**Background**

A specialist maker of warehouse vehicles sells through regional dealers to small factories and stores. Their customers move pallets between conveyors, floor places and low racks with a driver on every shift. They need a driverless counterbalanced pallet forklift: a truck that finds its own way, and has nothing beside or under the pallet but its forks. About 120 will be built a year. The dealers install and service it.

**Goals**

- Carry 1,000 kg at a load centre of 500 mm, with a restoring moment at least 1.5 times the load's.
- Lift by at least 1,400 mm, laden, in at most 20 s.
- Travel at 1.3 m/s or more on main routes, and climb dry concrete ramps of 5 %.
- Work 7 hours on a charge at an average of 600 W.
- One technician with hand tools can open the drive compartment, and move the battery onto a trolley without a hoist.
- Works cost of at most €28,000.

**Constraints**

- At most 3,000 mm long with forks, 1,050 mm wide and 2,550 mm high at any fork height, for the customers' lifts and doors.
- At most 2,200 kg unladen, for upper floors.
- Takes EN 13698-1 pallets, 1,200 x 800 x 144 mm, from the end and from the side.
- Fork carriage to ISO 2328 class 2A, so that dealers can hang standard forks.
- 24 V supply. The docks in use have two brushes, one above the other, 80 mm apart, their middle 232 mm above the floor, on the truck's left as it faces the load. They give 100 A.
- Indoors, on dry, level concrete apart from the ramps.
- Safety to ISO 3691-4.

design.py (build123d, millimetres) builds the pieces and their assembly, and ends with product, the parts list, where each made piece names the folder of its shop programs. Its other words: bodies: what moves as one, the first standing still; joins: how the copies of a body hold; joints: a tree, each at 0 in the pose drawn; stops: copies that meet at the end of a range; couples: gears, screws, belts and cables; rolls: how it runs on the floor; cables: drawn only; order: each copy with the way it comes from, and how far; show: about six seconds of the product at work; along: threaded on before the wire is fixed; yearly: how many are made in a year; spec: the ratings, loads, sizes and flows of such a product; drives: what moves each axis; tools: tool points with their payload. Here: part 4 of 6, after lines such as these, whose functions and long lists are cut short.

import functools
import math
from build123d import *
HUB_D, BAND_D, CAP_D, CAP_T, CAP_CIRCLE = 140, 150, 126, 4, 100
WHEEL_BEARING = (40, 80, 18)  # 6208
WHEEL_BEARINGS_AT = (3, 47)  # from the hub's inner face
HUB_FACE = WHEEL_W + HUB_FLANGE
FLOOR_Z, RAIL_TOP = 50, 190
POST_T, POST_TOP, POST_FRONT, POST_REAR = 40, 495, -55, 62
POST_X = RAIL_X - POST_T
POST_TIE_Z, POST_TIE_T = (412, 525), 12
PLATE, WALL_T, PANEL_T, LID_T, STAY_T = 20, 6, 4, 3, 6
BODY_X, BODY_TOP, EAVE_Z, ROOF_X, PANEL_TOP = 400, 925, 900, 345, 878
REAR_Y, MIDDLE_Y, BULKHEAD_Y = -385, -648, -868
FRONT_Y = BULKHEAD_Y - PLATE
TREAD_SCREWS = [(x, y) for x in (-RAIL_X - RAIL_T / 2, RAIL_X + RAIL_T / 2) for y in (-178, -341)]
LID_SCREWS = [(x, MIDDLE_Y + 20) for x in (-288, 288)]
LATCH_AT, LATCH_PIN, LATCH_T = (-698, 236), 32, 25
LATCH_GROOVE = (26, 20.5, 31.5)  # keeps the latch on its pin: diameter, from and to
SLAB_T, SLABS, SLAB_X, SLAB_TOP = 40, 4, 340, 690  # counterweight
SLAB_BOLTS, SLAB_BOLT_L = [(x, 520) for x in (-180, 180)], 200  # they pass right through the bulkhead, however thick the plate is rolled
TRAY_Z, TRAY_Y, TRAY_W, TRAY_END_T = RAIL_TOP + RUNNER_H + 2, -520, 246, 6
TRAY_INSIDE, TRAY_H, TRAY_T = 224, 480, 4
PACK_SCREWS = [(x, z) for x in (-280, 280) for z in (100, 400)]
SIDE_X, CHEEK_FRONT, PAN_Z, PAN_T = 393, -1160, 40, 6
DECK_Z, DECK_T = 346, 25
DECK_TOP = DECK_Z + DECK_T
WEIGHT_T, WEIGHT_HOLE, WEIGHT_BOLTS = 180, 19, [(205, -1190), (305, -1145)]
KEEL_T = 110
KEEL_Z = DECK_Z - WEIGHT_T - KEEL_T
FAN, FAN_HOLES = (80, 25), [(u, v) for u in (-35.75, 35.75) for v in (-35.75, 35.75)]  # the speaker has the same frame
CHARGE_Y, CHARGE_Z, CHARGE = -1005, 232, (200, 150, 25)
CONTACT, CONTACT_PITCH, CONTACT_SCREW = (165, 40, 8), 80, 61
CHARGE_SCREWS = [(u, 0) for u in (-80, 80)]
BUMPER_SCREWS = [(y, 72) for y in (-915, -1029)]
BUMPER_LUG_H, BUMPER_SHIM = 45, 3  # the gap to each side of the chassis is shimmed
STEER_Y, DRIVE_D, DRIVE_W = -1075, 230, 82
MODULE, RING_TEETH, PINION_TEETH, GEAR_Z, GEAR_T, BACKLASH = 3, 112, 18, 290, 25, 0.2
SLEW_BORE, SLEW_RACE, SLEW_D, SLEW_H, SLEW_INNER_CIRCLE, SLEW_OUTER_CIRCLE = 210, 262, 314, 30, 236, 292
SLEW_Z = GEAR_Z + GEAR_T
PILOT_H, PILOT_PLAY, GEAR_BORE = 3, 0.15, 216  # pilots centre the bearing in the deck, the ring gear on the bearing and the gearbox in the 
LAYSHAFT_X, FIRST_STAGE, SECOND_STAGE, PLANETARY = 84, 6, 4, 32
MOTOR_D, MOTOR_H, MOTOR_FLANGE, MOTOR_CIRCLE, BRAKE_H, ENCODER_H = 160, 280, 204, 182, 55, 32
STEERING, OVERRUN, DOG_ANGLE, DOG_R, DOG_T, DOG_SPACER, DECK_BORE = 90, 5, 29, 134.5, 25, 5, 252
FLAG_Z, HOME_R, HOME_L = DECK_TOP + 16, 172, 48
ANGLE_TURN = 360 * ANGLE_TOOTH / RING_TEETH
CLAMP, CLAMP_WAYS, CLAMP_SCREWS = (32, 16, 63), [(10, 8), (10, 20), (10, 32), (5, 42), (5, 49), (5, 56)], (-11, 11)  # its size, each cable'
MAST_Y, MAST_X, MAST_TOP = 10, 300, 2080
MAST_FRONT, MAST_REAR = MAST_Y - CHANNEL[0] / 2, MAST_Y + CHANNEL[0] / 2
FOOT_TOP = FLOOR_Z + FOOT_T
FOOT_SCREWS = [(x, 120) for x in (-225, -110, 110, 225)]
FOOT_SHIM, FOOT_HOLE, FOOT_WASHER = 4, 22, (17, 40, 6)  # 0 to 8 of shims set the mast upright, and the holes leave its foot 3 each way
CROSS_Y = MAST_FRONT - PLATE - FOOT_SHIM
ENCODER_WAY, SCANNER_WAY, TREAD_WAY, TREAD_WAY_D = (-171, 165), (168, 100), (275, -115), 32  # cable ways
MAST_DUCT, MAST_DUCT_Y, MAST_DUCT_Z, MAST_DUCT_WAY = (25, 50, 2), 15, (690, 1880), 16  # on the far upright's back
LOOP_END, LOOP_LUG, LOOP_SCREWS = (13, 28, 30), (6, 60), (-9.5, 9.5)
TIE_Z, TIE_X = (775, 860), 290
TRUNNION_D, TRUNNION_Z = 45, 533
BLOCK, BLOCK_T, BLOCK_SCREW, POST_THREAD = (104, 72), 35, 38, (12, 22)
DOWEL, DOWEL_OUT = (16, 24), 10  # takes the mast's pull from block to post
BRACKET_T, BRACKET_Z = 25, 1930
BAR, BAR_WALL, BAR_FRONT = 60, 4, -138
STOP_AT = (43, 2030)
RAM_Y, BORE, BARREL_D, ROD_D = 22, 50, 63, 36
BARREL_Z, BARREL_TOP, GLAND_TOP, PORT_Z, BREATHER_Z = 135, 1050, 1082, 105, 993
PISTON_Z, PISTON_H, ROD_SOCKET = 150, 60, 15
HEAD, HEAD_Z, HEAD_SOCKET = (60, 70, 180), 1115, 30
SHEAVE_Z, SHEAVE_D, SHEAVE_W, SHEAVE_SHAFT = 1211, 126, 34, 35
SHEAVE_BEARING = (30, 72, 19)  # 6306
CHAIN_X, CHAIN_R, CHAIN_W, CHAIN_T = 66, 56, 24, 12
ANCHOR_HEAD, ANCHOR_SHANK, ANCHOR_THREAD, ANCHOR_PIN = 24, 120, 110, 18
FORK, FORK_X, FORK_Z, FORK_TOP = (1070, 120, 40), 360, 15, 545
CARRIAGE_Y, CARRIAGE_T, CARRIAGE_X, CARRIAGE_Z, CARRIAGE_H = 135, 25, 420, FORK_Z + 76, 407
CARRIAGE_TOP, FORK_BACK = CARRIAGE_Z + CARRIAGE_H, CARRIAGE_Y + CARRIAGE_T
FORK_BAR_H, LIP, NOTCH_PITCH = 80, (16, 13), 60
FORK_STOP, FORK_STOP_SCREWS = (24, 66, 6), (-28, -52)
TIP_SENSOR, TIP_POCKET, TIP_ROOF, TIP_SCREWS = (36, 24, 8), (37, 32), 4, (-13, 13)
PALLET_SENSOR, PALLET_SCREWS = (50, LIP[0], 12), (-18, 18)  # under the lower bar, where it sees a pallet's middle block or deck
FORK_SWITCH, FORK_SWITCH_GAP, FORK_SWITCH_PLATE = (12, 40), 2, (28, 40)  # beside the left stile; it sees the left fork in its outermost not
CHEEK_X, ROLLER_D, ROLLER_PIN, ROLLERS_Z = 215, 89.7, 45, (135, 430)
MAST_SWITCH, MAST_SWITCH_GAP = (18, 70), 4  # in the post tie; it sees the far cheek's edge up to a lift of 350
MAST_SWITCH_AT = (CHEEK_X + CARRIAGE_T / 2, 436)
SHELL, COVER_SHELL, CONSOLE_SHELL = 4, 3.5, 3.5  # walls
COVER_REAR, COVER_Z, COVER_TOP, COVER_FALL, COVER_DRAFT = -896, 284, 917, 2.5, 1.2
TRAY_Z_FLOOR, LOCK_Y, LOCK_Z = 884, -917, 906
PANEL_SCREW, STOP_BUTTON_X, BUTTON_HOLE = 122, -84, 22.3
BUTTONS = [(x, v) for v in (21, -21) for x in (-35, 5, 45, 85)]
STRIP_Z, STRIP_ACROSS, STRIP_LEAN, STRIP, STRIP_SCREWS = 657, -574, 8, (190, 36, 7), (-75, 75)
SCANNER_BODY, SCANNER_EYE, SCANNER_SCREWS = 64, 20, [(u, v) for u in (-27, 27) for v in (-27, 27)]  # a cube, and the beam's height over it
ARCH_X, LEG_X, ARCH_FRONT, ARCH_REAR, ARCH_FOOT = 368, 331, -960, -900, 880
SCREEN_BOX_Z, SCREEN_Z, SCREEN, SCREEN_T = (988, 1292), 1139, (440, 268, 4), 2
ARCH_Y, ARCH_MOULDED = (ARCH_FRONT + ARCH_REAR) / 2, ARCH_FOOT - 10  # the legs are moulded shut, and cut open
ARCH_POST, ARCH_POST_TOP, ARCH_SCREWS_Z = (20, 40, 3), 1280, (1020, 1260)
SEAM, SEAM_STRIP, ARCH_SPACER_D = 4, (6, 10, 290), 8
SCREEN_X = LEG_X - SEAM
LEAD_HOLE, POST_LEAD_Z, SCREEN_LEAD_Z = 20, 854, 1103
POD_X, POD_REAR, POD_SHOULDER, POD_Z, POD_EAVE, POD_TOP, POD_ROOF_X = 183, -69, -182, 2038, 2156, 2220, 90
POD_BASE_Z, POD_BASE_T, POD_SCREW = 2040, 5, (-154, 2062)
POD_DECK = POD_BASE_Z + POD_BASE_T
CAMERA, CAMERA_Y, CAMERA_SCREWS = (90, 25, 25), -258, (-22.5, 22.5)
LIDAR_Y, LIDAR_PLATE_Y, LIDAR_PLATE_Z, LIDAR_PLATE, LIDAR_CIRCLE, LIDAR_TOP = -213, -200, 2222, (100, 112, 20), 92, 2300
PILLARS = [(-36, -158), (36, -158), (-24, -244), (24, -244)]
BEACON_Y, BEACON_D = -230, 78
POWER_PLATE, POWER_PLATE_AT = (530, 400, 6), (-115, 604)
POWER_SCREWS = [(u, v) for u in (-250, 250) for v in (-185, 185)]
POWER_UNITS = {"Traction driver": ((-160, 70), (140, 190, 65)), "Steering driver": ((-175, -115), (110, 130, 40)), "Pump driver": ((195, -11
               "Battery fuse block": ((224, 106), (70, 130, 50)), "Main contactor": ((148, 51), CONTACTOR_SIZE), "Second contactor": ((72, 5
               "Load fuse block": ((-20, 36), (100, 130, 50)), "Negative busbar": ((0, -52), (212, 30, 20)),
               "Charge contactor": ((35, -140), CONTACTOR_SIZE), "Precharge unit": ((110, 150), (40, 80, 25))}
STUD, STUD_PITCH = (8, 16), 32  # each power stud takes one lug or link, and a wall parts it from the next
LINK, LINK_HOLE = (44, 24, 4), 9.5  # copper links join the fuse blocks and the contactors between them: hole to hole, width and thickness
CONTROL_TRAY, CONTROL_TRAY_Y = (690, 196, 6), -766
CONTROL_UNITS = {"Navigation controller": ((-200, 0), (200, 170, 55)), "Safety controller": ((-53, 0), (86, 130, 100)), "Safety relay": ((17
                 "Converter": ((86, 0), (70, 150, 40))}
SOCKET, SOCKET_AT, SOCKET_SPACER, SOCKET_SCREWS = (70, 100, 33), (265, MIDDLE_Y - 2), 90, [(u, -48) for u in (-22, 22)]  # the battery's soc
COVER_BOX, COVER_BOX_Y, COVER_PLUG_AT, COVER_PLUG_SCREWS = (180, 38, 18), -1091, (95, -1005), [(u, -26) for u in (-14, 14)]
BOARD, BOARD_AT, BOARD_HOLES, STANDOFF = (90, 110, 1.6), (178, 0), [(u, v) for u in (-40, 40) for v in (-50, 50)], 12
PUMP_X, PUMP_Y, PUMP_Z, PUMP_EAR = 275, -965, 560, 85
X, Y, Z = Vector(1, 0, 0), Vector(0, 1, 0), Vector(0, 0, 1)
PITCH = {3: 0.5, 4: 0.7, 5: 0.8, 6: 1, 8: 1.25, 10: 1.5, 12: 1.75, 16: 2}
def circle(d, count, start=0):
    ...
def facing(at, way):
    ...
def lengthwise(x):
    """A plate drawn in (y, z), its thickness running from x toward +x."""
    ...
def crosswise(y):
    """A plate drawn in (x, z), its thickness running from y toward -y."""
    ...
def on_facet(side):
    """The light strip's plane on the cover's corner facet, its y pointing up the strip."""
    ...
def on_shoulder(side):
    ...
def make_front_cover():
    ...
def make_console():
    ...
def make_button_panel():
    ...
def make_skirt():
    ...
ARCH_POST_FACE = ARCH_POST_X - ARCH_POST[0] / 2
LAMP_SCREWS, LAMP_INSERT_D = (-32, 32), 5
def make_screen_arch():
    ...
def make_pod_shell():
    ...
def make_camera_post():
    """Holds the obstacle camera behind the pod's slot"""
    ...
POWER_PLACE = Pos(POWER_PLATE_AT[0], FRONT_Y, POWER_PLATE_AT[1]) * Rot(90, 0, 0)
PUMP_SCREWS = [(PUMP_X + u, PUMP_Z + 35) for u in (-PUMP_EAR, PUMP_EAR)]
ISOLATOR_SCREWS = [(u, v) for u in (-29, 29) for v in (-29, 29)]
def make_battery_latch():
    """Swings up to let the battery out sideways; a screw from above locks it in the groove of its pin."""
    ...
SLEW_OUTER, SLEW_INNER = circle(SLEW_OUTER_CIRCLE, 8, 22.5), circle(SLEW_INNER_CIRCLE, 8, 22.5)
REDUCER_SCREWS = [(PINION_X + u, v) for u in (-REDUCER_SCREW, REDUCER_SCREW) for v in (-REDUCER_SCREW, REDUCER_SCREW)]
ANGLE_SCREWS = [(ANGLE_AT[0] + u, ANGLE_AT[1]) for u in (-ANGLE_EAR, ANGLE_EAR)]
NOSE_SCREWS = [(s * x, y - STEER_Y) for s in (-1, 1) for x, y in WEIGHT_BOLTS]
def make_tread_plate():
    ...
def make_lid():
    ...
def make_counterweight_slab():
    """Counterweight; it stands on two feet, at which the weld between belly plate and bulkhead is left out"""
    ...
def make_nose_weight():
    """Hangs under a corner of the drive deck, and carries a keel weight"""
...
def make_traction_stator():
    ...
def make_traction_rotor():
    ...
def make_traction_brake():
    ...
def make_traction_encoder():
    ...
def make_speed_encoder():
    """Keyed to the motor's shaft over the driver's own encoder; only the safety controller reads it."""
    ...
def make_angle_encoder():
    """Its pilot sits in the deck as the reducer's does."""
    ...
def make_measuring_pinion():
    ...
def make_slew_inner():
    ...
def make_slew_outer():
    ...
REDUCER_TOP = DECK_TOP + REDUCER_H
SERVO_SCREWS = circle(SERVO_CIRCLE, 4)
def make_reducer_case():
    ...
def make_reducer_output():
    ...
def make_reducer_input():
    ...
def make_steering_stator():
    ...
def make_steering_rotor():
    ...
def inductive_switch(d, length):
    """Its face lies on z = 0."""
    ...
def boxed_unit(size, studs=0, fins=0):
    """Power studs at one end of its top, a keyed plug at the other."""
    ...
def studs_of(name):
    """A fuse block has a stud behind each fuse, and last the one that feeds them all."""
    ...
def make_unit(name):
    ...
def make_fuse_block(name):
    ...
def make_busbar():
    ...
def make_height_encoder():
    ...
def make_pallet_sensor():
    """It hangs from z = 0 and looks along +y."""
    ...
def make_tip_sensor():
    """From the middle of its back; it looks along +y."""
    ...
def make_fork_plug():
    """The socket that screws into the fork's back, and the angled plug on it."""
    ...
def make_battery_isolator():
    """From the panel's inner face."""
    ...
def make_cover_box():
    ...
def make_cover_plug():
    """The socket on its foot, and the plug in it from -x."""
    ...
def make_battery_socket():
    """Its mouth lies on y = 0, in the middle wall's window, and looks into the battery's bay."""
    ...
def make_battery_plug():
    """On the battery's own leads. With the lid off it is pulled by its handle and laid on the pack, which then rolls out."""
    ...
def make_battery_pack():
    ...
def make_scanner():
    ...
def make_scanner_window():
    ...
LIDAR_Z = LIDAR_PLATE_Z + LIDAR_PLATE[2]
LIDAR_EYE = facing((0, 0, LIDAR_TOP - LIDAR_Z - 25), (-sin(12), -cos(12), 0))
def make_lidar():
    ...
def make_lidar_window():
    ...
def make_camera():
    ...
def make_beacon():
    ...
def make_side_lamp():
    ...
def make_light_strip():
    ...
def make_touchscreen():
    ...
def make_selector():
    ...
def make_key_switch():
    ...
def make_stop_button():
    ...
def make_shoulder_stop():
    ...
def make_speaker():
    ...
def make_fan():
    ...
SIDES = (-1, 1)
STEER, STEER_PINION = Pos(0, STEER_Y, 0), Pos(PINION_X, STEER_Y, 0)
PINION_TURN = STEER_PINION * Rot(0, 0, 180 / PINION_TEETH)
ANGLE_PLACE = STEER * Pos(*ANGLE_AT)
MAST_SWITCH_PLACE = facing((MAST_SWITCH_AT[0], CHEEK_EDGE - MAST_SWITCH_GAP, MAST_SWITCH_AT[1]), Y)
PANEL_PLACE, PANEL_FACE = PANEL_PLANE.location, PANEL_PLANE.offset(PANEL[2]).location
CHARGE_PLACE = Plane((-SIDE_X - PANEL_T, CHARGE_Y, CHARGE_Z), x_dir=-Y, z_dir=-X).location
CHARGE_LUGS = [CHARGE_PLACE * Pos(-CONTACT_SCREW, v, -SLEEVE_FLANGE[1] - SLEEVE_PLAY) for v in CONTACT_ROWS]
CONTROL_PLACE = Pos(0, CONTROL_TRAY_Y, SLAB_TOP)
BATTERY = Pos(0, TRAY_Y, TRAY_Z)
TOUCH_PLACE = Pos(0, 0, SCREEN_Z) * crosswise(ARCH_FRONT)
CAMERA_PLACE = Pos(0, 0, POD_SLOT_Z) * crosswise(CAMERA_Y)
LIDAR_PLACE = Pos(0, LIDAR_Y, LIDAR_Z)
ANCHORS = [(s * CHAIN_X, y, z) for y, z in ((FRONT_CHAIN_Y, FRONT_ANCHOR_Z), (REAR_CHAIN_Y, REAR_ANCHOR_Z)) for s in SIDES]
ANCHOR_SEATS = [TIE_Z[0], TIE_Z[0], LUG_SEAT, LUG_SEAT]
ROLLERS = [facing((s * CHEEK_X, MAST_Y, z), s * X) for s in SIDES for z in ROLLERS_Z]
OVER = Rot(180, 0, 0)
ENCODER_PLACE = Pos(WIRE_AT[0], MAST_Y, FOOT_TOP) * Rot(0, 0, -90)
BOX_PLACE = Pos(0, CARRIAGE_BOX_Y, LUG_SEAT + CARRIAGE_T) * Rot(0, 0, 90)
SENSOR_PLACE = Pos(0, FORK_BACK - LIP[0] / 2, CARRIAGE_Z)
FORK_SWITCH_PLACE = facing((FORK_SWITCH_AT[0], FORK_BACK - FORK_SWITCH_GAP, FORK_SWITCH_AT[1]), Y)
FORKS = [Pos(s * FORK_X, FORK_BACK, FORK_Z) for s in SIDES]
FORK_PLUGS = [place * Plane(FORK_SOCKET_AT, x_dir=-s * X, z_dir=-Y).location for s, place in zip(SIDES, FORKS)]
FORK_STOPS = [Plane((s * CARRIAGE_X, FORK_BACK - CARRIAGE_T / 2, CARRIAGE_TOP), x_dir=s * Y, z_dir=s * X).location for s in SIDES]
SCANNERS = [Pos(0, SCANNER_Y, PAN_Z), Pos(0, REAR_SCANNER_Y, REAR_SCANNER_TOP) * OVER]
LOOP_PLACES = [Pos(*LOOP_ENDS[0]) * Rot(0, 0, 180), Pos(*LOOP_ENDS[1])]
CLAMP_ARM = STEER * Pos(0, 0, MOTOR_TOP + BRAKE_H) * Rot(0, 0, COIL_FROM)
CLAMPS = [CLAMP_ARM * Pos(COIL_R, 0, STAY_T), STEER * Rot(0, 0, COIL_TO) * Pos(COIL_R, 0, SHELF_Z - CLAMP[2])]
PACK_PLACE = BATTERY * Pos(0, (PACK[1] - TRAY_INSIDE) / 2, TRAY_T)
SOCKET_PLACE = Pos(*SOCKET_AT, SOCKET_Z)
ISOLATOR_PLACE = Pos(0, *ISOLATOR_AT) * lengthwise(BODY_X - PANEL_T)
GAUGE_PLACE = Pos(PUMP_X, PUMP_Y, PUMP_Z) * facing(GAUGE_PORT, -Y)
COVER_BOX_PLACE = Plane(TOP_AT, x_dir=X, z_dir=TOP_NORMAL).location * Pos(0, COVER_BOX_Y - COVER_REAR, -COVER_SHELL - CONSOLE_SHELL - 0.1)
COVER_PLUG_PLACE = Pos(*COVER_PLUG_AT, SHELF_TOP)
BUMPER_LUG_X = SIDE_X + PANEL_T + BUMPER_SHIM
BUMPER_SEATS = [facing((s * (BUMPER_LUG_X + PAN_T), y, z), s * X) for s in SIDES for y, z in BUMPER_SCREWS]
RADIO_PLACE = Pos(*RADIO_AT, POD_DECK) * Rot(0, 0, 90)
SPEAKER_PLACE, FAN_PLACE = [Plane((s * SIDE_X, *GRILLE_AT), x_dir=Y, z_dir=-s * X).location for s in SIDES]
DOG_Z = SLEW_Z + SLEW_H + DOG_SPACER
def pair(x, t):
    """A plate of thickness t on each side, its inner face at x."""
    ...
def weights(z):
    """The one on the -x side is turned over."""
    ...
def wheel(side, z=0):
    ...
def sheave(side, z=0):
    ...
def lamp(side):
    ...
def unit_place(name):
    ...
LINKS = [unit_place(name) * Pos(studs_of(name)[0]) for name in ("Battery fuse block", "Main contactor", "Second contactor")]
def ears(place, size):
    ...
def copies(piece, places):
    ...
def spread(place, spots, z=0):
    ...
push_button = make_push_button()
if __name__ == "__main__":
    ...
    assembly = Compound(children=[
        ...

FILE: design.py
        *copies(make_tyre_retainer(), [wheel(s, -CAP_T) for s in SIDES]),  # Tyre retainer
        *copies(button_screw(5, 12), [p * OVER for s in SIDES for p in spread(wheel(s, -CAP_T), RETAINER_SCREWS)]),  # Retainer screw
        *copies(bearing_ring(WHEEL_BEARING, True), [wheel(s, z) for s in SIDES for z in WHEEL_BEARINGS_AT]),  # Wheel bearing outer ring
        *copies(bearing_ring(WHEEL_BEARING, False), [wheel(s, z) for s in SIDES for z in WHEEL_BEARINGS_AT]),  # Wheel bearing inner ring
        *copies(make_bearing_spacer(), [wheel(s, WHEEL_BEARINGS_AT[0] + WHEEL_BEARING[2]) for s in SIDES]),  # Bearing spacer
        *copies(make_axle_nut(), [wheel(s, WHEEL_BEARINGS_AT[1] + WHEEL_BEARING[2]) for s in SIDES]),  # Axle nut

        *copies(make_hub_cap(), [wheel(s, HUB_FACE - CAP_T) for s in SIDES]),  # Hub cap
        *copies(button_screw(5, 12), [p for s in SIDES for p in spread(wheel(s, HUB_FACE), circle(CAP_CIRCLE, 3, 30))]),  # Hub cap screw

        *copies(make_counterweight_slab(), [crosswise(BULKHEAD_Y + SLAB_T * (k + 1)) for k in range(SLABS)]),  # Counterweight slab
        *copies(ring(17, 30, 3), [facing((x, BULKHEAD_Y + SLABS * SLAB_T, z), Y) for x, z in SLAB_BOLTS]),  # Slab washer
        *copies(make_slab_bolt(), [facing((x, BULKHEAD_Y + SLABS * SLAB_T + 3, z), Y) for x, z in SLAB_BOLTS]),  # Slab bolt
        *copies(make_nose_weight(), weights(DECK_Z - WEIGHT_T / 2)),  # Nose weight
        *copies(make_deck_weight(), weights(DECK_TOP + WEIGHT_T / 2)),  # Deck weight
        *copies(ring(17, 30, 3), spread(STEER, NOSE_SCREWS, DECK_TOP + WEIGHT_T)),  # Nose weight washer
        *copies(cap_screw(16, 240), spread(STEER, NOSE_SCREWS, DECK_TOP + WEIGHT_T + 3)),  # Nose weight screw
        *copies(make_keel_weight(), weights(KEEL_Z + KEEL_T / 2)),  # Keel weight
        *copies(sunk_screw(16, 140), [p * OVER for p in spread(STEER, NOSE_SCREWS, KEEL_Z)]),  # Keel screw

        STEER * make_gearbox_case(),  # Gearbox case-1
        STEER * make_gearbox_input(),  # Gearbox input-1
        Pos(LAYSHAFT_X, STEER_Y, 0) * make_gearbox_layshaft(),  # Gearbox layshaft-1
        STEER * DRIVE_AXLE * make_gearbox_output(),  # Gearbox output-1
        STEER * DRIVE_AXLE * make_drive_hub(),  # Drive wheel hub-1
        STEER * DRIVE_AXLE * make_drive_tyre(),  # Drive tyre-1
        *copies(cap_screw(12, 25), [p * OVER for p in spread(STEER * DRIVE_AXLE, WHEEL_SCREWS, FLANGE_X - WHEEL_WEB)]),  # Drive wheel screw
        Pos(0, STEER_Y, GEAR_Z) * make_ring_gear(),  # Ring gear-1
        Pos(0, STEER_Y, SLEW_Z) * make_slew_inner(),  # Slewing bearing inner ring-1
        Pos(0, STEER_Y, DECK_Z + PILOT_H - SLEW_H) * make_slew_outer(),  # Slewing bearing outer ring-1
        *copies(cap_screw(8, 70), spread(STEER, SLEW_INNER[1:-1], SLEW_Z + SLEW_H)),  # Inner ring screw
        *copies(ring(8.4, 20, DOG_SPACER), spread(STEER, DOG_SCREWS, SLEW_Z + SLEW_H)),  # Dog spacer
        Pos(0, STEER_Y, DOG_Z) * make_stop_dog(),  # Stop dog-1
        *copies(cap_screw(8, 100), spread(STEER, DOG_SCREWS, DOG_Z + DOG_T)),  # Dog screw
        *copies(cap_screw(10, 45), spread(STEER, SLEW_OUTER, DECK_TOP)),  # Outer ring screw
        STEER * make_traction_stator(),  # Traction stator-1
        STEER * make_traction_rotor(),  # Traction rotor-1
        Pos(0, STEER_Y, MOTOR_TOP) * make_traction_brake(),  # Traction brake-1
        Pos(0, STEER_Y, MOTOR_TOP + BRAKE_H) * make_traction_encoder(),  # Traction encoder-1
        Pos(0, STEER_Y, MOTOR_TOP + BRAKE_H + ENCODER_H) * make_speed_encoder(),  # Speed encoder-1
        *copies(cap_screw(8, 25), spread(STEER, MOTOR_SCREWS, GEAR_Z + 12)),  # Traction motor screw
        CLAMP_ARM * make_clamp_arm(),  # Clamp arm-1
        *copies(cap_screw(5, 16), spread(CLAMP_ARM, circle(BRAKE_CIRCLE, 2, 90), STAY_T)),  # Clamp arm screw
        *copies(make_cable_clamp(), CLAMPS),  # Cable clamp
        *copies(cap_screw(5, 70), [place * Pos(u, 0, 0) for place in (CLAMPS[0] * Pos(0, 0, CLAMP[2]), CLAMPS[1] * OVER) for u in CLAMP_SCREWS]),  # Cable clamp screw
        Pos(FLAG_X, STEER_Y, FLAG_Z) * make_home_flag(),  # Home flag-1
        *copies(cap_screw(6, 12), [facing((FLAG_X + PANEL_T, STEER_Y + v, FLAG_Z + 42), X) for v in FLAG_SCREWS]),  # Flag screw
        Pos(HOME_R, STEER_Y, FLAG_Z - 2) * inductive_switch(12, HOME_L),  # Home sensor-1
        *copies(nut(12, 17, 4), [Pos(HOME_R, STEER_Y, z) for z in (DECK_TOP, DECK_Z - 4)]),  # Home sensor nut
        STEER_PINION * make_reducer_case(),  # Steering reducer case-1
        PINION_TURN * make_reducer_output(),  # Steering reducer output-1
        STEER_PINION * make_reducer_input(),  # Steering reducer input-1
        *copies(cap_screw(8, 30), spread(STEER, REDUCER_SCREWS, DECK_TOP + 12)),  # Reducer screw
        STEER_PINION * Pos(0, 0, REDUCER_TOP) * make_steering_stator(),  # Steering stator-1
        STEER_PINION * Pos(0, 0, REDUCER_TOP) * make_steering_rotor(),  # Steering rotor-1
        *copies(cap_screw(5, 20), spread(STEER_PINION, SERVO_SCREWS, REDUCER_TOP + 10)),  # Servo screw
        PINION_TURN * Pos(0, 0, GEAR_Z) * make_steering_pinion(),  # Steering pinion-1
        PINION_TURN * Pos(0, 0, GEAR_Z) * make_key(),  # Pinion key-1
        STEER_PINION * Pos(0, 0, GEAR_Z - PANEL_T) * make_pinion_washer(),  # Pinion washer-1
        STEER_PINION * Pos(0, 0, GEAR_Z - PANEL_T) * OVER * cap_screw(8, 20),  # Pinion screw-1
        ANGLE_PLACE * make_angle_encoder(),  # Steering angle encoder-1
        ANGLE_PLACE * Rot(0, 0, ANGLE_TURN + 180 / PINION_TEETH) * make_measuring_pinion(),  # Measuring pinion-1
        *copies(cap_screw(5, 12), spread(STEER, ANGLE_SCREWS, DECK_TOP + EAR_T)),  # Angle encoder screw

        Pos(0, 0, FLOOR_Z) * make_mast_foot(),  # Mast foot-1
        Pos(-MAST_X, MAST_Y, FOOT_TOP) * Rot(0, 0, -90) * make_left_upright(),  # Left upright-1
        Pos(MAST_X, MAST_Y, FOOT_TOP) * Rot(0, 0, 90) * make_right_upright(),  # Right upright-1
        crosswise(MAST_FRONT) * make_foot_tie(),  # Foot tie-1
        crosswise(MAST_FRONT) * make_middle_tie(),  # Middle tie-1
        Pos(0, 0, TIE_Z[0]) * make_anchor_plate(),  # Anchor plate-1
        *copies(make_trunnion(), [facing((s * MAST_X, MAST_Y, TRUNNION_Z), s * X) for s in SIDES]),  # Trunnion
        lengthwise(-MAST_X - BRACKET_T) * make_top_bracket(),  # Top bracket-1
        lengthwise(MAST_X) * make_far_top_bracket(),  # Far top bracket-1
        Pos(0, BAR_Y, BAR_Z) * make_top_bar(),  # Top bar-1
        Pos(0, 0, POD_BASE_Z) * make_pod_base(),  # Pod base-1
        *copies(make_lidar_pillar(), spread(Pos(), PILLARS, POD_DECK)),  # Lidar pillar
        *copies(make_trunnion_block(), [Pos(0, MAST_Y, TRUNNION_Z) * p for p in pair(POST_X + (POST_T - BLOCK_T) / 2, BLOCK_T)]),  # Trunnion block
        *copies(dowel(*DOWEL), [Pos(s * (POST_X + POST_T / 2), MAST_Y, POST_TOP + DOWEL_OUT - DOWEL[1]) for s in SIDES]),  # Block dowel
        *copies(cap_screw(12, 80), [Pos(s * (POST_X + POST_T / 2), MAST_Y + u * BLOCK_SCREW, POST_TOP + BLOCK[1] - 10) for s in SIDES for u in SIDES]),  # Block screw
        *copies(make_foot_shim(), spread(crosswise(MAST_FRONT - PLATE), FOOT_SCREWS)),  # Foot shim
        *copies(ring(*FOOT_WASHER), spread(crosswise(CROSS_Y - PLATE), FOOT_SCREWS)),  # Mast foot washer
        *copies(cap_screw(16, 50), spread(crosswise(CROSS_Y - PLATE), FOOT_SCREWS, FOOT_WASHER[2])),  # Mast foot screw
        *copies(cap_screw(12, 30), [facing((s * MAST_X, *STOP_AT), s * X) for s in SIDES]),  # Carriage stop screw
        ENCODER_PLACE * make_height_encoder(),  # Height encoder-1
        *copies(cap_screw(5, 12), ears(ENCODER_PLACE, HEIGHT_ENCODER)),  # Height encoder screw
        MAST_SWITCH_PLACE * inductive_switch(*MAST_SWITCH),  # Mast switch-1
        *copies(nut(MAST_SWITCH[0], 24, 4), [crosswise(y) * Pos(*MAST_SWITCH_AT) for y in (POST_FRONT + 4, POST_FRONT - POST_TIE_T)]),  # Mast switch nut
        Pos() * make_scanner_bridge(),  # Scanner bridge-1
        Pos(MAST_DUCT_X, MAST_DUCT_Y, MAST_DUCT_Z[0]) * make_mast_duct(),  # Mast duct-1
        facing((MAST_DUCT_X, MAST_DUCT_Y + MAST_DUCT[1] / 2, MAST_DUCT_WAY_Z), -Y) * grommet(MAST_DUCT_WAY, MAST_DUCT[2]),  # Duct grommet-1
        facing((MAST_X + BRACKET_T, BAR_Y, BAR_Z), -X) * grommet(BRACKET_WAY, BRACKET_T),  # Bracket grommet-1
        facing((BAR_WAY_X, BAR_Y, MAST_TOP), -Z) * grommet(BAR_WAY, BAR_WALL),  # Bar grommet-1
        *copies(make_energy_chain_lug(), [p * lengthwise(LOOP_END[0] / 2) for p in LOOP_PLACES]),  # Energy chain lug
        *copies(make_energy_chain_end(), LOOP_PLACES),  # Energy chain end
        *copies(cap_screw(4, 20), [p * facing((-LOOP_END[0] / 2, v, LOOP_END[2] / 2), -X) for p in LOOP_PLACES for v in LOOP_SCREWS]),  # Energy chain screw

        Pos(0, RAM_Y, FOOT_TOP) * make_cylinder_base(),  # Cylinder base-1
        Pos(0, RAM_Y, BARREL_Z) * make_cylinder_barrel(),  # Cylinder barrel-1
        Pos(0, RAM_Y, BARREL_TOP) * make_cylinder_gland(),  # Cylinder gland-1
        Pos(0, RAM_Y, GLAND_TOP - WIPER[2]) * make_rod_wiper(),  # Rod wiper-1
        Pos(0, RAM_Y, PISTON_Z) * make_piston(),  # Piston-1
        Pos(0, RAM_Y, PISTON_Z + SEAL_AT) * ring(SEAL[0], BORE + 1.4, SEAL[1] - 1),  # Piston seal-1
        *copies(split_ring(GUIDE[0], BORE - 0.1, GUIDE[1] - 0.3, 3), [Pos(0, RAM_Y, PISTON_Z + z) for z in GUIDES_AT]),  # Guide ring
        Pos(0, RAM_Y, ROD_Z) * make_piston_rod(),  # Piston rod-1
        Pos(0, RAM_Y, ROD_Z + (ROD_GROOVE[1] + ROD_GROOVE[2]) / 2) * make_rod_ring(),  # Rod O-ring-1
        Pos(0, RAM_Y, PISTON_Z + 19) * OVER * cap_screw(16, 50),  # Piston screw-1
        Pos(0, RAM_Y, FLOOR_Z - PANEL_T) * make_base_washer(),  # Base washer-1
        Pos(0, RAM_Y, FLOOR_Z - PANEL_T) * OVER * cap_screw(12, 25),  # Base screw-1
        facing((0, RAM_Y - PORT_FLAT, PORT_Z), -Y) * ring(*PORT_SEAL),  # Port seal-1
        facing((0, RAM_Y - PORT_FLAT - PORT_SEAL[2], PORT_Z), -Y) * make_burst_valve(),  # Burst valve-1
        facing((-BARREL_D / 2, RAM_Y, BREATHER_Z), -X) * make_breather(),  # Breather-1
        Pos(0, RAM_Y, HEAD_Z) * make_crosshead(),  # Crosshead-1
        facing((0, RAM_Y, SHEAVE_Z), X) * make_sheave_shaft(),  # Sheave shaft-1
        *copies(set_screw(8, 16), [facing((0, RAM_Y + d / 2 + 16, z), Y) for d, z in ((ROD_D, HEAD_Z + HEAD_SOCKET / 2), (SHEAVE_SHAFT - 0.05, SHEAVE_Z))]),  # Crosshead set screw
        *copies(make_sheave(), [sheave(s) for s in SIDES]),  # Sheave
        *copies(bearing_ring(SHEAVE_BEARING, True), [sheave(s, -SHEAVE_BEARING[2] / 2) for s in SIDES]),  # Sheave bearing outer ring
        *copies(bearing_ring(SHEAVE_BEARING, False), [sheave(s, -SHEAVE_BEARING[2] / 2) for s in SIDES]),  # Sheave bearing inner ring
        *copies(split_ring(65, CIRCLIP[0], 2.5, 14), [sheave(s, SHEAVE_BEARING[2] / 2) for s in SIDES]),  # Sheave circlip
        *copies(make_shaft_washer(), [sheave(s, SHEAVE_BEARING[2] / 2) for s in SIDES]),  # Shaft washer
        *copies(sunk_screw(8, 25), [sheave(s, SHEAVE_BEARING[2] / 2 + 8) for s in SIDES]),  # Shaft screw
        *copies(make_chain_anchor(), [Pos(*at) for at in ANCHORS]),  # Chain anchor
        *copies(make_chain_end(), [Pos(x, y, z + ANCHOR_PIN) for x, y, z in ANCHORS]),  # Chain end
        *copies(make_anchor_pin(), [Plane((x + CHAIN_W / 2, y, z + ANCHOR_PIN), x_dir=Z, z_dir=-X).location for x, y, z in ANCHORS]),  # Anchor pin
        *copies(make_split_pin(), [Pos(x + CHAIN_W / 2 - SPLIT_PIN_AT, y, z + ANCHOR_PIN) for x, y, z in ANCHORS]),  # Split pin
        *copies(nut(16, 24, 14.8), [Pos(x, y, z - 14.8) for (x, y, _), z in zip(ANCHORS, ANCHOR_SEATS)]),  # Anchor nut
        *copies(nut(16, 24, 8), [Pos(x, y, z - 22.8) for (x, y, _), z in zip(ANCHORS, ANCHOR_SEATS)]),  # Anchor lock nut
        *copies(nut(16, 24, 8), [Pos(x, y, z + t) for (x, y, _), z, t in zip(ANCHORS, ANCHOR_SEATS, (PLATE, PLATE, CARRIAGE_T, CARRIAGE_T))]),  # Anchor upper nut

        *copies(make_fork_bar(), [Pos(0, 0, CARRIAGE_Z) * Rot(0, 180, 0) * crosswise(FORK_BACK), Pos(0, 0, CARRIAGE_TOP) * crosswise(FORK_BACK)]),  # Fork bar
        *copies(make_carriage_stile(), [Pos(s * (CARRIAGE_X - STILE_W / 2), CARRIAGE_Y, LUG_SEAT) for s in SIDES]),  # Carriage stile
        *copies(make_inner_stile(), [Pos(s * INNER_STILE_X, CARRIAGE_Y, LUG_SEAT) for s in SIDES]),  # Inner stile
        crosswise(CARRIAGE_Y + INNER_STILE_T) * Pos(*FORK_SWITCH_AT) * make_fork_switch_plate(),  # Fork switch plate-1
        FORK_SWITCH_PLACE * inductive_switch(*FORK_SWITCH),  # Fork switch-1
        *copies(nut(12, 17, 4), [crosswise(y) * Pos(*FORK_SWITCH_AT) for y in (CARRIAGE_Y + INNER_STILE_T + 4, CARRIAGE_Y)]),  # Fork switch nut
        *copies(make_carriage_cheek(), pair(CHEEK_X, CARRIAGE_T)),  # Carriage cheek
        Pos(0, 0, LUG_SEAT) * make_chain_lug(),  # Chain lug-1
        *copies(make_roller_pin(), ROLLERS),  # Roller pin
        *copies(make_roller_ring(), ROLLERS),  # Mast roller
        Pos(*WIRE_AT, LUG_SEAT) * OVER * make_wire_eye(),  # Wire eye-1
        BOX_PLACE * boxed_unit(CARRIAGE_BOX),  # Carriage junction box-1
        *copies(cap_screw(5, 12), ears(BOX_PLACE, CARRIAGE_BOX)),  # Junction box screw
        facing((*LUG_WAY, LUG_SEAT + CARRIAGE_T), -Z) * grommet(LUG_WAY_D, CARRIAGE_T),  # Lug grommet-1
        SENSOR_PLACE * make_pallet_sensor(),  # Pallet sensor-1
        *copies(button_screw(4, 20), [SENSOR_PLACE * Pos(x, 0, -PALLET_SENSOR[2]) * OVER for x in PALLET_SCREWS]),  # Pallet sensor screw
        *copies(make_fork(), FORKS),  # Fork
        *copies(make_fork_cover(), FORKS),  # Fork lead cover
        *copies(make_fork_plug(), FORK_PLUGS),  # Fork plug
        *copies(make_tip_sensor(), [p * Pos(TIP_SENSOR_AT) for p in FORKS]),  # Fork tip sensor
        *copies(cap_screw(3, 30), [p * Pos(TIP_SENSOR_AT) * facing((x, TIP_SENSOR[1], 0), Y) for p in FORKS for x in TIP_SCREWS]),  # Tip sensor screw
        *copies(make_fork_stop(), FORK_STOPS),  # Fork stop
        *copies(sunk_screw(8, 20), [p * Pos(0, v, FORK_STOP[2]) for p in FORK_STOPS for v in FORK_STOP_SCREWS]),  # Fork stop screw
        *copies(make_fork_hook(), [p for s in SIDES for p in (Pos(s * FORK_X, FORK_BACK, CARRIAGE_TOP), Pos(s * FORK_X, FORK_BACK, CARRIAGE_Z - 1) * Rot(0, 180, 0))]),  # Fork hook
        *copies(set_screw(10, 35), [Pos(s * FORK_X, FORK_BACK - LIP[0] / 2 - 1, CARRIAGE_TOP + 25) for s in SIDES]),  # Fork lock screw

        Pos() * make_pod_shell(),  # Pod shell-1
        CAMERA_PLACE * Pos(0, 0, -PANEL_T) * make_camera_post(),  # Camera post-1
        CAMERA_PLACE * make_camera(),  # Obstacle camera-1
        *copies(cap_screw(3, 8), [CAMERA_PLACE * Pos(0, v, -PANEL_T) * OVER for v in CAMERA_SCREWS]),  # Camera screw
        *copies(button_screw(5, 8), [facing((s * POD_X, *POD_SCREW), s * X) for s in SIDES]),  # Pod screw
        RADIO_PLACE * boxed_unit(RADIO),  # Radio-1
        *copies(cap_screw(5, 10), ears(RADIO_PLACE, RADIO)),  # Radio screw
        Pos(0, BEACON_Y, POD_BASE_Z) * make_beacon(),  # Beacon-1
        *copies(cap_screw(5, 12), spread(Pos(), BEACON_SCREWS, POD_DECK)),  # Beacon screw
        Pos(0, 0, LIDAR_PLATE_Z) * make_lidar_plate(),  # Lidar plate-1
        *copies(sunk_screw(6, 30), spread(Pos(), PILLARS, LIDAR_Z)),  # Lidar plate screw
        LIDAR_PLACE * make_lidar(),  # Navigation lidar-1
        LIDAR_PLACE * LIDAR_EYE * make_lidar_window(),  # Lidar window-1
        *copies(cap_screw(4, 16), spread(LIDAR_PLACE, circle(LIDAR_CIRCLE, 3, 90), 6)),  # Lidar screw

        Pos(PUMP_X, PUMP_Y, PUMP_Z) * make_pump_block(),  # Pump manifold-1
        GAUGE_PLACE * make_pressure_sensor(),  # Pressure sensor-1
        Pos(PUMP_X, PUMP_Y, PUMP_Z + 70) * make_pump_motor(),  # Pump motor-1
        Pos(PUMP_X, PUMP_Y, PUMP_Z) * make_oil_tank(),  # Oil tank-1
        Pos(PUMP_X, PUMP_Y, PUMP_Z - 9.5) * make_tank_clamp(),  # Tank clamp-1
        *copies(cap_screw(6, 20), spread(Pos(PUMP_X, PUMP_Y, PUMP_Z), PUMP_TIES, 78)),  # Pump flange screw
        *copies(cap_screw(10, 30), [facing((x, FRONT_Y - 12, z), -Y) for x, z in PUMP_SCREWS]),  # Pump screw
        POWER_PLACE * make_power_plate(),  # Power plate-1
        *copies(cap_screw(6, 20), spread(POWER_PLACE, POWER_SCREWS, POWER_PLATE[2])),  # Power plate screw
        unit_place("Traction driver") * make_unit("Traction driver"),  # Traction driver-1
        unit_place("Steering driver") * make_unit("Steering driver"),  # Steering driver-1
        unit_place("Main contactor") * make_unit("Main contactor"),  # Main contactor-1
        unit_place("Second contactor") * make_unit("Second contactor"),  # Second contactor-1
        unit_place("Charge contactor") * make_unit("Charge contactor"),  # Charge contactor-1
        unit_place("Pump driver") * make_unit("Pump driver"),  # Pump driver-1
        unit_place("Precharge unit") * make_unit("Precharge unit"),  # Precharge unit-1
        unit_place("Battery fuse block") * make_fuse_block("Battery fuse block"),  # Battery fuse block-1
        unit_place("Load fuse block") * make_fuse_block("Load fuse block"),  # Load fuse block-1
        unit_place("Negative busbar") * make_busbar(),  # Negative busbar-1
        *copies(make_power_link(), LINKS),  # Power link
        *copies(ring(*SPRING_WASHER), [p for link in LINKS for p in spread(link, LINK_HOLES, LINK[2])]),  # Link spring washer
        *copies(nut(8, 13, 6.8), [p for link in LINKS for p in spread(link, LINK_HOLES, LINK[2] + SPRING_WASHER[2])]),  # Link nut
        *copies(cap_screw(5, 10), [p for name, (_, size) in POWER_UNITS.items() for p in ears(unit_place(name), size)]),  # Power unit screw
        CONTROL_PLACE * make_control_tray(),  # Control tray-1
        *copies(ring(13, 24, 2.5), spread(CONTROL_PLACE, CONTROL_SCREWS, CONTROL_TRAY[2])),  # Control tray washer
        *copies(cap_screw(12, 25), spread(CONTROL_PLACE, CONTROL_SCREWS, CONTROL_TRAY[2] + 2.5)),  # Control tray screw
        unit_place("Navigation controller") * make_unit("Navigation controller"),  # Navigation controller-1
        unit_place("Safety controller") * make_unit("Safety controller"),  # Safety controller-1
        unit_place("Safety relay") * make_unit("Safety relay"),  # Safety relay-1
        unit_place("Converter") * make_unit("Converter"),  # Converter-1
        SOCKET_PLACE * make_battery_socket(),  # Battery socket-1
        SOCKET_PLACE * make_battery_plug(),  # Battery plug-1
        *copies(ring(6.4, 16, SOCKET_SPACER), spread(SOCKET_PLACE, SOCKET_SCREWS, -SOCKET[2] / 2 - SOCKET_SPACER)),  # Socket spacer
        *copies(cap_screw(6, 130), spread(SOCKET_PLACE, SOCKET_SCREWS, SOCKET[2] / 2)),  # Socket screw
        *copies(cap_screw(5, 10), [p for name, (_, size) in CONTROL_UNITS.items() for p in ears(unit_place(name), size)]),  # Control unit screw
        *copies(ring(3.2, 6, STANDOFF), spread(CONTROL_PLACE, BOARD_SPOTS, CONTROL_TRAY[2])),  # Board spacer
        CONTROL_PLACE * Pos(*BOARD_AT, CONTROL_TRAY[2] + STANDOFF) * make_output_board(),  # Output board-1
        *copies(cap_screw(3, 18), spread(CONTROL_PLACE, BOARD_SPOTS, CONTROL_TRAY[2] + STANDOFF + BOARD[2])),  # Board screw
        ISOLATOR_PLACE * make_battery_isolator(),  # Battery isolator-1
        *copies(button_screw(5, 12), spread(ISOLATOR_PLACE, ISOLATOR_SCREWS, PANEL_T)),  # Isolator screw
        COVER_PLUG_PLACE * make_cover_plug(),  # Cover plug-1
        *copies(cap_screw(5, 12), spread(COVER_PLUG_PLACE, COVER_PLUG_SCREWS, EAR_T)),  # Cover plug screw
        SPEAKER_PLACE * make_speaker(),  # Speaker-1
        FAN_PLACE * make_fan(),  # Fan-1
        *copies(clinch_stud(4, 12), spread(SPEAKER_PLACE, FAN_HOLES, -PANEL_T)),  # Speaker stud
        *copies(clinch_stud(4, 35), spread(FAN_PLACE, FAN_HOLES, -PANEL_T)),  # Fan stud
        *copies(nut(4, 7, 5), [*spread(SPEAKER_PLACE, FAN_HOLES, 3), *spread(FAN_PLACE, FAN_HOLES, FAN[1])]),  # Stud nut
        CHARGE_PLACE * make_charging_block(),  # Charging block-1
        *copies(make_charging_plate(), [CHARGE_PLACE * Pos(0, v, CHARGE[2] - CONTACT_SINK) for v in CONTACT_ROWS]),  # Charging plate
        *copies(sunk_screw(8, 20), [CHARGE_PLACE * Pos(CONTACT_SCREW, v, CHARGE[2] - CONTACT_SINK + CONTACT[2]) for v in CONTACT_ROWS]),  # Charging plate screw
        *copies(sunk_screw(8, 45), [CHARGE_PLACE * Pos(-CONTACT_SCREW, v, CHARGE[2] - CONTACT_SINK + CONTACT[2]) for v in CONTACT_ROWS]),  # Terminal screw

        *copies(make_terminal_sleeve(), CHARGE_LUGS),  # Terminal sleeve
        *copies(ring(*SPRING_WASHER), [p * OVER * Pos(0, 0, LUG_T) for p in CHARGE_LUGS]),  # Terminal spring washer
        *copies(nut(8, 13, 6.8), [p * OVER * Pos(0, 0, LUG_T + SPRING_WASHER[2]) for p in CHARGE_LUGS]),  # Terminal nut
        *copies(make_cable_lug(), CHARGE_LUGS),  # Cable lug
        *copies(ring(6.4, 12, 1.6), spread(CHARGE_PLACE, CHARGE_SCREWS, -PANEL_T - PLATE - 1.6)),  # Charging block washer
        *copies(cap_screw(6, 40), [p * OVER for p in spread(CHARGE_PLACE, CHARGE_SCREWS, -PANEL_T - PLATE - 1.6)]),  # Charging block screw

        Pos(0, 0, PAN_Z) * make_bumper_pan(),  # Bumper pan-1
        Pos(0, 0, PAN_Z - PAN_T) * make_bumper_rim(),  # Bumper rim-1
        Pos(0, 0, PAN_Z) * make_slot_guard(),  # Slot guard-1
        *copies(make_bumper_lug(), pair(BUMPER_LUG_X, PAN_T)),  # Bumper lug
        Pos(0, 0, PAN_Z - PAN_T) * make_safety_edge(),  # Safety edge-1
        *copies(make_bumper_shim(), [Pos(0, y, z) * p for p in pair(SIDE_X + PANEL_T, BUMPER_SHIM) for y, z in BUMPER_SCREWS]),  # Bumper shim
        *copies(ring(10.5, 20, 2), BUMPER_SEATS),  # Bumper washer
        *copies(button_screw(10, 30), [p * Pos(0, 0, 2) for p in BUMPER_SEATS]),  # Bumper screw
        *copies(make_scanner(), SCANNERS),  # Safety scanner
        *copies(make_scanner_window(), [p * Pos(0, 0, SCANNER_BODY) for p in SCANNERS]),  # Scanner window
        *copies(cap_screw(5, 70), [p for place in SCANNERS for p in spread(place, SCANNER_SCREWS, SCANNER_BODY)]),  # Scanner screw
        Pos() * make_skirt(),  # Skirt-1
        *copies(make_skirt_stay(), [skirt_stay_place(s) for s in SIDES]),  # Skirt stay
        *copies(cap_screw(6, 10), [skirt_stay_place(s) * Pos(SKIRT_STAY_SCREW, 0, PANEL_T) for s in SIDES]),  # Skirt screw

        Pos() * make_front_cover(),  # Front cover-1
        Pos() * make_console(),  # Console-1
        *copies(make_cover_hook(), [skirt_stay_place(s) * Pos(0, 0, COVER_Z - PAN_Z) * crosswise(COVER_HOOK_W / 2) for s in SIDES]),  # Cover hook
        COVER_BOX_PLACE * make_cover_box(),  # Cover junction box-1
        PANEL_PLACE * make_button_panel(),  # Button panel-1
        *copies(button_screw(5, 12), spread(PANEL_FACE, [(s * PANEL_SCREW, 0) for s in SIDES])),  # Panel screw
        Pos(0, LOCK_Y, LOCK_Z) * ring(6.4, 18, 1.6),  # Console washer-1
        Pos(0, LOCK_Y, LOCK_Z + 1.6) * button_screw(6, 16),  # Console screw-1
        PANEL_FACE * Pos(STOP_BUTTON_X, 0, 0) * make_stop_button(),  # Emergency stop button-1
        *copies(push_button, spread(PANEL_FACE, [BUTTONS[0], BUTTONS[4]])),  # Green button
        *copies(push_button, spread(PANEL_FACE, BUTTONS[1:4])),  # Black button
        PANEL_FACE * Pos(*BUTTONS[5], 0) * push_button,  # White button-1
        PANEL_FACE * Pos(*BUTTONS[6], 0) * make_selector(),  # Mode selector-1
        PANEL_FACE * Pos(*BUTTONS[7], 0) * make_key_switch(),  # Key switch-1
        *copies(ring(22, 29, 5), spread(PANEL_PLACE, [(STOP_BUTTON_X, 0), *BUTTONS], -CONSOLE_SHELL - 5)),  # Button nut
        *copies(make_shoulder_stop(), [on_shoulder(s).location for s in SIDES]),  # Shoulder stop button
        *copies(ring(22, 29, 5), [on_shoulder(s).offset(-COVER_SHELL - 5).location for s in SIDES]),  # Shoulder stop nut
        *copies(make_light_strip(), [on_facet(s).location for s in SIDES]),  # Light strip
        *copies(button_screw(4, 8), [on_facet(s).location * Pos(0, v, -COVER_SHELL) * OVER for s in SIDES for v in STRIP_SCREWS]),  # Strip screw

        crosswise(ARCH_Y) * make_screen_arch(),  # Screen arch-1
        Pos(0, ARCH_FRONT, SCREEN_Z) * make_screen_panel(),  # Screen panel-1
        *copies(make_seam_strip(), [Pos(s * (SCREEN_X + SEAM_STRIP[0] / 2), ARCH_FRONT + 12, SCREEN_Z) for s in SIDES]),  # Seam strip
        *copies(ring(4.3, ARCH_SPACER_D, ARCH_POST_FACE - SCREEN_X), [facing((s * SCREEN_X, ARCH_Y, z), s * X) for s in SIDES for z in ARCH_SCREWS_Z]),  # Arch spacer
        *copies(button_screw(4, 20), [facing((s * (SCREEN_X - SCREEN_T), ARCH_Y, z), -s * X) for s in SIDES for z in ARCH_SCREWS_Z]),  # Arch screw
        *copies(grommet(LEAD_HOLE, ARCH_POST[2]), [facing((s * ARCH_POST_FACE, ARCH_Y, POST_LEAD_Z), s * X) for s in SIDES]),  # Post grommet
        *copies(grommet(LEAD_HOLE, SCREEN_T + ARCH_POST_FACE - SCREEN_X + ARCH_POST[2]), [facing((s * (SCREEN_X - SCREEN_T), ARCH_Y, SCREEN_LEAD_Z), s * X) for s in SIDES]),  # Screen grommet
        TOUCH_PLACE * make_touchscreen(),  # Touchscreen-1
        Pos(0, ARCH_FRONT + SCREEN_DEPTH, SCREEN_Z) * make_screen_back(),  # Screen back-1
        *copies(button_screw(4, 10), [p * OVER for p in spread(TOUCH_PLACE, VESA, -SCREEN_DEPTH - SCREEN_T)]),  # Screen screw
        *copies(make_side_lamp(), [lamp(s) for s in SIDES]),  # Side lamp
        *copies(make_lamp_insert(), [lamp(s) * Pos(0, v, 0) for s in SIDES for v in LAMP_SCREWS]),  # Lamp insert
        *copies(grommet(12, ARCH_POST[2]), [lamp(s) * Pos(0, 0, LEG_X - ARCH_POST_FACE) * OVER for s in SIDES]),  # Lamp grommet
        *copies(button_screw(4, 12), [lamp(s) * Pos(0, v, 8) for s in SIDES for v in LAMP_SCREWS]),  # Lamp screw

        BATTERY * make_battery_tray(),  # Battery tray-1
        BATTERY * crosswise(TRAY_INSIDE / 2 + TRAY_T) * make_battery_tray_side(),  # Battery tray side-1
        *copies(make_battery_tray_end(), [BATTERY * p for p in pair(BODY_X - TRAY_END_T, TRAY_END_T)]),  # Battery tray end
        PACK_PLACE * make_battery_pack(),  # Battery pack-1
        *copies(button_screw(8, 16), [BATTERY * facing((x, -TRAY_INSIDE / 2 - TRAY_T, z), -Y) for x, z in PACK_SCREWS]),  # Pack screw
        *copies(make_battery_latch(), [Pos(0, *LATCH_AT) * p for p in pair(BODY_X + 0.3, LATCH_T)]),  # Battery latch
        *copies(cap_screw(8, 16), [Pos(s * (BODY_X + 0.3 + LATCH_T / 2), LATCH_AT[0], LATCH_AT[1] + LATCH_GROOVE[0] / 2 + 16) for s in SIDES]),  # Latch screw
        Pos() * make_lid(),  # Lid-1
        *copies(cap_screw(10, 20), spread(Pos(), LID_SCREWS, BODY_TOP)),  # Lid screw
        Pos(0, 0, RAIL_TOP) * make_tread_plate(),  # Tread plate-1
        facing((*TREAD_WAY, RAIL_TOP + PANEL_T), -Z) * grommet(TREAD_WAY_D, PANEL_T),  # Tread grommet-1
        *copies(cap_screw(10, 16), spread(Pos(), TREAD_SCREWS, RAIL_TOP + PANEL_T)),  # Tread screw
    ])


# The product

S355, S235, BLACK, YELLOW = "structural steel S355", "mild steel S235", "#1c1c1f paint", "#f2e600"


def made(name, material, finish, **more):
    return {name: {"folder": name.lower().replace(" ", "_"), "material": material, "finish": finish, **more}}


def painted(material, *names):
    return {k: v for name in names for k, v in made(name, material, BLACK).items()}


def standard(what, *names, **more):
    return {name: {"bought": what, **more} for name in names}


def locked(what, *names, **more):
    return standard(f"{what} thread lock", *names, **more)


def patched(what, *names, **more):
    """Screws that are undone in service, or that touch plastics."""
    return standard(f"{what} nylon patch", *names, **more)


def bought(name, what, finish, material, grams, *threads, **more):
    return {name: {"bought": what, "finish": finish, "material": material, "grams": grams, **({"threads": [t for ts in threads for t in ts]} if threads else {}), **more}}


def threads(d, spots, way, length, male=False, pitch=None):
    return [{"male": male, "d": d, "pitch": pitch or PITCH[d], "from": list(p), "to": list(Vector(p) + way * length)} for p in spots]


def stud_threads(name, *linked):
    return threads(STUD[0], [studs_of(name)[k] for k in linked], Z, STUD[1], True)


def named(name, count, first=1):
    return [f"{name}-{k}" for k in range(first, first + count)]


def put(what, way=Z, travel=60, **more):
    return {"put": [what] if isinstance(what, str) else what, "from": list(way), "travel": travel, **more}


def by_path(what, *moves):
    return {"put": what, "path": [list(move) for move in moves]}


def each_side(name, travel, count=1, inward=False):
    """Copies that go on along x, those of the -x side first."""
    return [put(named(name, count, 1 + count * (s > 0)), (-s if inward else s) * X, travel) for s in SIDES]


def one_by_one(name, count, way, travel, first=1):
    return [put(copy, way, travel) for copy in named(name, count, first)]


def group(name, *steps):
    return {"group": name, "steps": list(steps)}


def welds(name, *others):
    return [[name, other, "weld"] for other in others]


def hinge(name, on, moves, at, axis, **more):
    return {"name": name, "type": "hinge", "on": on, "moves": moves, "at": list(at), "axis": list(axis), **more}


ORIGIN = [(0, 0, 0)]
GEARBOX = "vertical drive gearbox, helical and spiral bevel reducer 24:1, tapered roller bearings, lip seals, oil filled"
TRACTION_MOTOR = "AC induction traction motor 24 V 1.5 kW 4.9 N m 2900 rpm with spring-applied brake 16 N m, incremental encoder and sine-cosine safety encoder PL d"
ANGLE_ENCODER = "absolute two-channel safety encoder PL d, 24 V, with its measuring pinion of module 3 and 18 teeth"
REDUCER = "planetary gearbox 90 mm 32:1 with long output bearing"
SERVO = "permanent-magnet servo motor 24 V 750 W 2.39 N m 3000 rpm with absolute encoder"
PUMP = "hydraulic power pack 24 V 2.2 kW 5.5 l/min, relief valve sealed at 155 bar, with holding valve, proportional lowering valve and 3.5 l tank"
SLEWING = "sealed four-point slewing bearing 210 x 314 x 37 with a centring seat on each ring"
FORK_ARM = "forged fork arm 1070 x 120 x 40 to ISO 2328 class 2A, proof-loaded to ISO 2330, with a pocket for a tip sensor and a closed way for its lead"
TRAY_TRACK_ROLLER, CONTACTOR = "battery roller 26 x 40 on sealed needle bearings, with its stud M10", "contactor 24 V 500 A with mirror contact"
DRIVE_WHEEL, LOAD_TYRE = "polyurethane drive wheel 230 x 82", "press-on polyurethane tyre on a steel band 210 x 85 x 140"
ROLLER = "combined mast roller bearing, graded to 89.7 mm, with adjustable side roller, weld-in pin 45"
LIDAR, SCANNER = "navigation lidar 24 V 10 W 360 degrees, Ethernet", "safety laser scanner 24 V 4 W with switched fields"
BUTTON_THREAD = threads(22, ORIGIN, -Z, 16, True, 1)
RING_NUT = ("ring nut M22x1 for panel switches", "black plastic", "PA6", 3, threads(22, ORIGIN, Z, 5, pitch=1))
CONICAL_WASHER = ("conical spring washer DIN 6796 8, drawn pressed flat", "zinc steel", "spring steel", 3)
STEEL, ALUMINIUM, BRIGHT, BRASS = "steel C45", "aluminium 6061-T6", "zinc steel", {"finish": "nickel", "material": "brass"}

pieces = {
    **painted(S355, "Belly plate", "Side rail", "Mast post", "Post tie", "Cross plate", "Bulkhead", "Deck cheek", "Drive deck", "Mast foot", "Left upright", "Right upright",
              "Foot tie", "Middle tie", "Anchor plate", "Top bracket", "Far top bracket", "Trunnion block", "Fork bar", "Carriage stile", "Inner stile", "Carriage cheek", "Chain lug", "Fork stop"),
    **painted(S235, "Mudguard", "Rear wall", "Middle wall", "Side panel", "Isolator panel", "Lid bar", "Battery runner", "Charging side", "Plain side", "Shelf", "Arch post", "Console pillar",
              "Panel stay", "Counterweight slab", "Nose weight", "Deck weight", "Keel weight", "Rail cap", "Top bar", "Pod base", "Lidar pillar", "Camera post", "Bumper pan", "Bumper rim", "Slot guard", "Bumper lug", "Battery tray", "Battery tray side", "Battery tray end",
              "Battery latch", "Lid", "Tread plate", "Scanner bridge", "Mast duct", "Energy chain lug", "Fork switch plate"),
    **made("Latch pin", S235, "steel"), **made("Trunnion", S355, "steel"),
    **made("Stub axle", S355, "steel", threads=threads(AXLE_THREAD[0], [(0, 0, AXLE_END)], -Z, 11, True, AXLE_THREAD[1])),
    **made("Wheel hub", S355, BRIGHT), **made("Bearing spacer", S355, "steel"), **made("Hub cap", S235, BRIGHT), **made("Tyre retainer", S235, BRIGHT),
    **made("Ring gear", "alloy steel 42CrMo4", "steel"), **made("Steering pinion", "case-hardening steel 16MnCr5", "blackened steel"),
    **made("Pinion washer", S235, BRIGHT), **made("Base washer", S235, BRIGHT), **made("Stop dog", S355, BRIGHT), **made("Home flag", S235, BRIGHT), **made("Skirt stay", S235, BRIGHT),
    **made("Clamp arm", S235, BRIGHT), **made("Bumper shim", S235, BRIGHT), **made("Foot shim", S235, BRIGHT),
    **made("Cylinder base", S355, BLACK, threads=threads(PORT_THREAD[0], [(0, -PORT_FLAT, PORT_Z - FOOT_TOP)], Y, 16, pitch=PORT_THREAD[1])),
    **made("Cylinder barrel", S355, BLACK, inside="steel", threads=threads(GLAND_THREAD[0], [(0, 0, BARREL_TOP - BARREL_Z)], -Z, GLAND_THREAD_L, pitch=GLAND_THREAD[1])),
    **made("Cylinder gland", "ductile iron", BLACK, threads=threads(GLAND_THREAD[0], [(0, 0, -4)], -Z, GLAND_THREAD_L - 5, True, GLAND_THREAD[1])),
    **made("Piston", STEEL, "steel"), **made("Piston rod", STEEL, "chrome"), **made("Crosshead", STEEL, BRIGHT), **made("Sheave shaft", "alloy steel 42CrMo4", "steel"),
    **made("Sheave", STEEL, "blackened steel"), **made("Shaft washer", STEEL, BRIGHT),
    **made("Chain anchor", "alloy steel 42CrMo4", BRIGHT, threads=threads(16, [(0, 0, -ANCHOR_SHANK)], Z, ANCHOR_THREAD, True)),
    **made("Pod shell", "HDPE", YELLOW + " plastic"), **made("Lidar plate", ALUMINIUM, BLACK),
    **made("Power plate", ALUMINIUM, "aluminium"), **made("Control tray", ALUMINIUM, "aluminium"), **made("Output board", "FR4", "green plastic"),
    **made("Charging block", "acetal (POM)", "#6fb92c plastic"), **made("Charging plate", "copper", "copper"), **made("Terminal sleeve", "copper", "tin"), **made("Power link", "copper", "tin"),
    **made("Skirt", "ABS", "#232326 plastic"), **made("Front cover", "ABS", YELLOW + " plastic"), **made("Console", "ABS", "#232326 plastic"), **made("Cover hook", "ABS", "#232326 plastic"),
    **made("Button panel", "aluminium 5052-H32", BLACK), **made("Screen arch", "HDPE", YELLOW + " plastic"),
    **made("Screen panel", "steel DC01", YELLOW + " paint"), **made("Screen back", "steel DC01", YELLOW + " paint"),

    **locked("ISO4762 M3x8", "Camera screw"), **locked("ISO4762 M3x18", "Board screw"), **locked("ISO4762 M3x30", "Tip sensor screw"),
    **locked("ISO4762 M4x16", "Lidar screw"), **patched("ISO4762 M4x20", "Energy chain screw"),
    **patched("ISO4762 M5x10", "Radio screw", "Power unit screw", "Control unit screw"),
    **patched("ISO4762 M5x12", "Height encoder screw", "Angle encoder screw", "Junction box screw", "Beacon screw", "Cover plug screw"), **locked("ISO4762 M5x16", "Clamp arm screw"), **locked("ISO4762 M5x20", "Servo screw"),
    **patched("ISO4762 M5x70", "Cable clamp screw", "Scanner screw", finish=BRIGHT),
    **patched("ISO4762 M6x10", "Skirt screw"), **patched("ISO4762 M6x130", "Socket screw"), **locked("ISO4762 M6x12", "Flag screw"), **locked("ISO4762 M6x20", "Power plate screw", "Pump flange screw"),
    **standard("ISO4762 M6x40", "Charging block screw"), **standard("ISO7089 M6", "Charging block washer"), **patched("ISO4762 M8x16", "Latch screw", finish=BRIGHT), **locked("ISO4762 M8x20", "Pinion screw"),
    **locked("ISO4762 M8x25", "Traction motor screw"), **locked("ISO4762 M8x30", "Reducer screw"), **locked("ISO4762 M8x70", "Inner ring screw"), **locked("ISO4762 M8x100", "Dog screw"),
    **patched("ISO4762 M10x16", "Tread screw", finish=BRIGHT), **patched("ISO4762 M10x20", "Lid screw", finish=BRIGHT), **locked("ISO4762 M10x30", "Pump screw"),
    **locked("ISO4762 M10x45", "Outer ring screw"), **locked("ISO4762 M12x25", "Drive wheel screw", "Base screw", "Control tray screw"), **standard("ISO7089 M12", "Control tray washer"),
    **locked("ISO4762 M12x30", "Carriage stop screw", finish="blackened steel"), **locked("ISO4762 M12x80", "Block screw", finish=BRIGHT), **standard("ISO2338 16x24", "Block dowel"),
    **locked("ISO4762 M16x50", "Mast foot screw", "Piston screw"), **locked("ISO4762 M16x240", "Nose weight screw"),
    **locked("ISO4017 M16x200", "Slab bolt"), **standard("ISO7089 M16", "Slab washer", "Nose weight washer"),
    **patched("ISO7380 M4x8", "Strip screw"), **patched("ISO7380 M4x10", "Screen screw"), **patched("ISO7380 M4x12", "Lamp screw"),
    **patched("ISO7380 M4x20", "Arch screw", "Pallet sensor screw"), **standard("INSERT M4x4", "Lamp insert"),
    **patched("ISO7380 M5x8", "Pod screw", finish=BRIGHT), **locked("ISO7380 M5x12", "Hub cap screw", "Retainer screw"), **patched("ISO7380 M5x12", "Isolator screw", "Panel screw", finish=BRIGHT),
    **patched("ISO7380 M6x16", "Console screw", finish=BRIGHT), **locked("ISO7380 M8x16", "Pack screw"), **patched("ISO7380 M10x30", "Bumper screw", finish=BRIGHT), **standard("ISO7089 M10", "Bumper washer"),
    **locked("ISO10642 M6x30", "Lidar plate screw"), **locked("ISO10642 M8x20", "Fork stop screw", finish="blackened steel"), **locked("ISO10642 M8x25", "Shaft screw"),
    **standard("ISO10642 M8x20", "Charging plate screw", **BRASS), **standard("ISO10642 M8x45", "Terminal screw", finish=BRIGHT), **standard("ISO4032 M8", "Terminal nut", "Link nut"),
    **locked("ISO4026 M8x16", "Crosshead set screw"), **patched("ISO4026 M10x35", "Fork lock screw", finish="blackened steel"),
    **standard("ISO4032 M16", "Anchor nut"), **standard("ISO4035 M16", "Anchor lock nut", "Anchor upper nut"),
    **standard("STUD M4x12", "Speaker stud", finish=BLACK), **standard("STUD M4x35", "Fan stud", finish=BLACK), **standard("ISO10511 M4", "Stud nut"), **standard("ORING 31x2.5", "Rod O-ring", material="rubber NBR"),

    **bought("Load tyre", LOAD_TYRE, "#d9772b plastic", "TPU", 1600), **bought("Tyre band", LOAD_TYRE, BRIGHT, "steel", 2300),
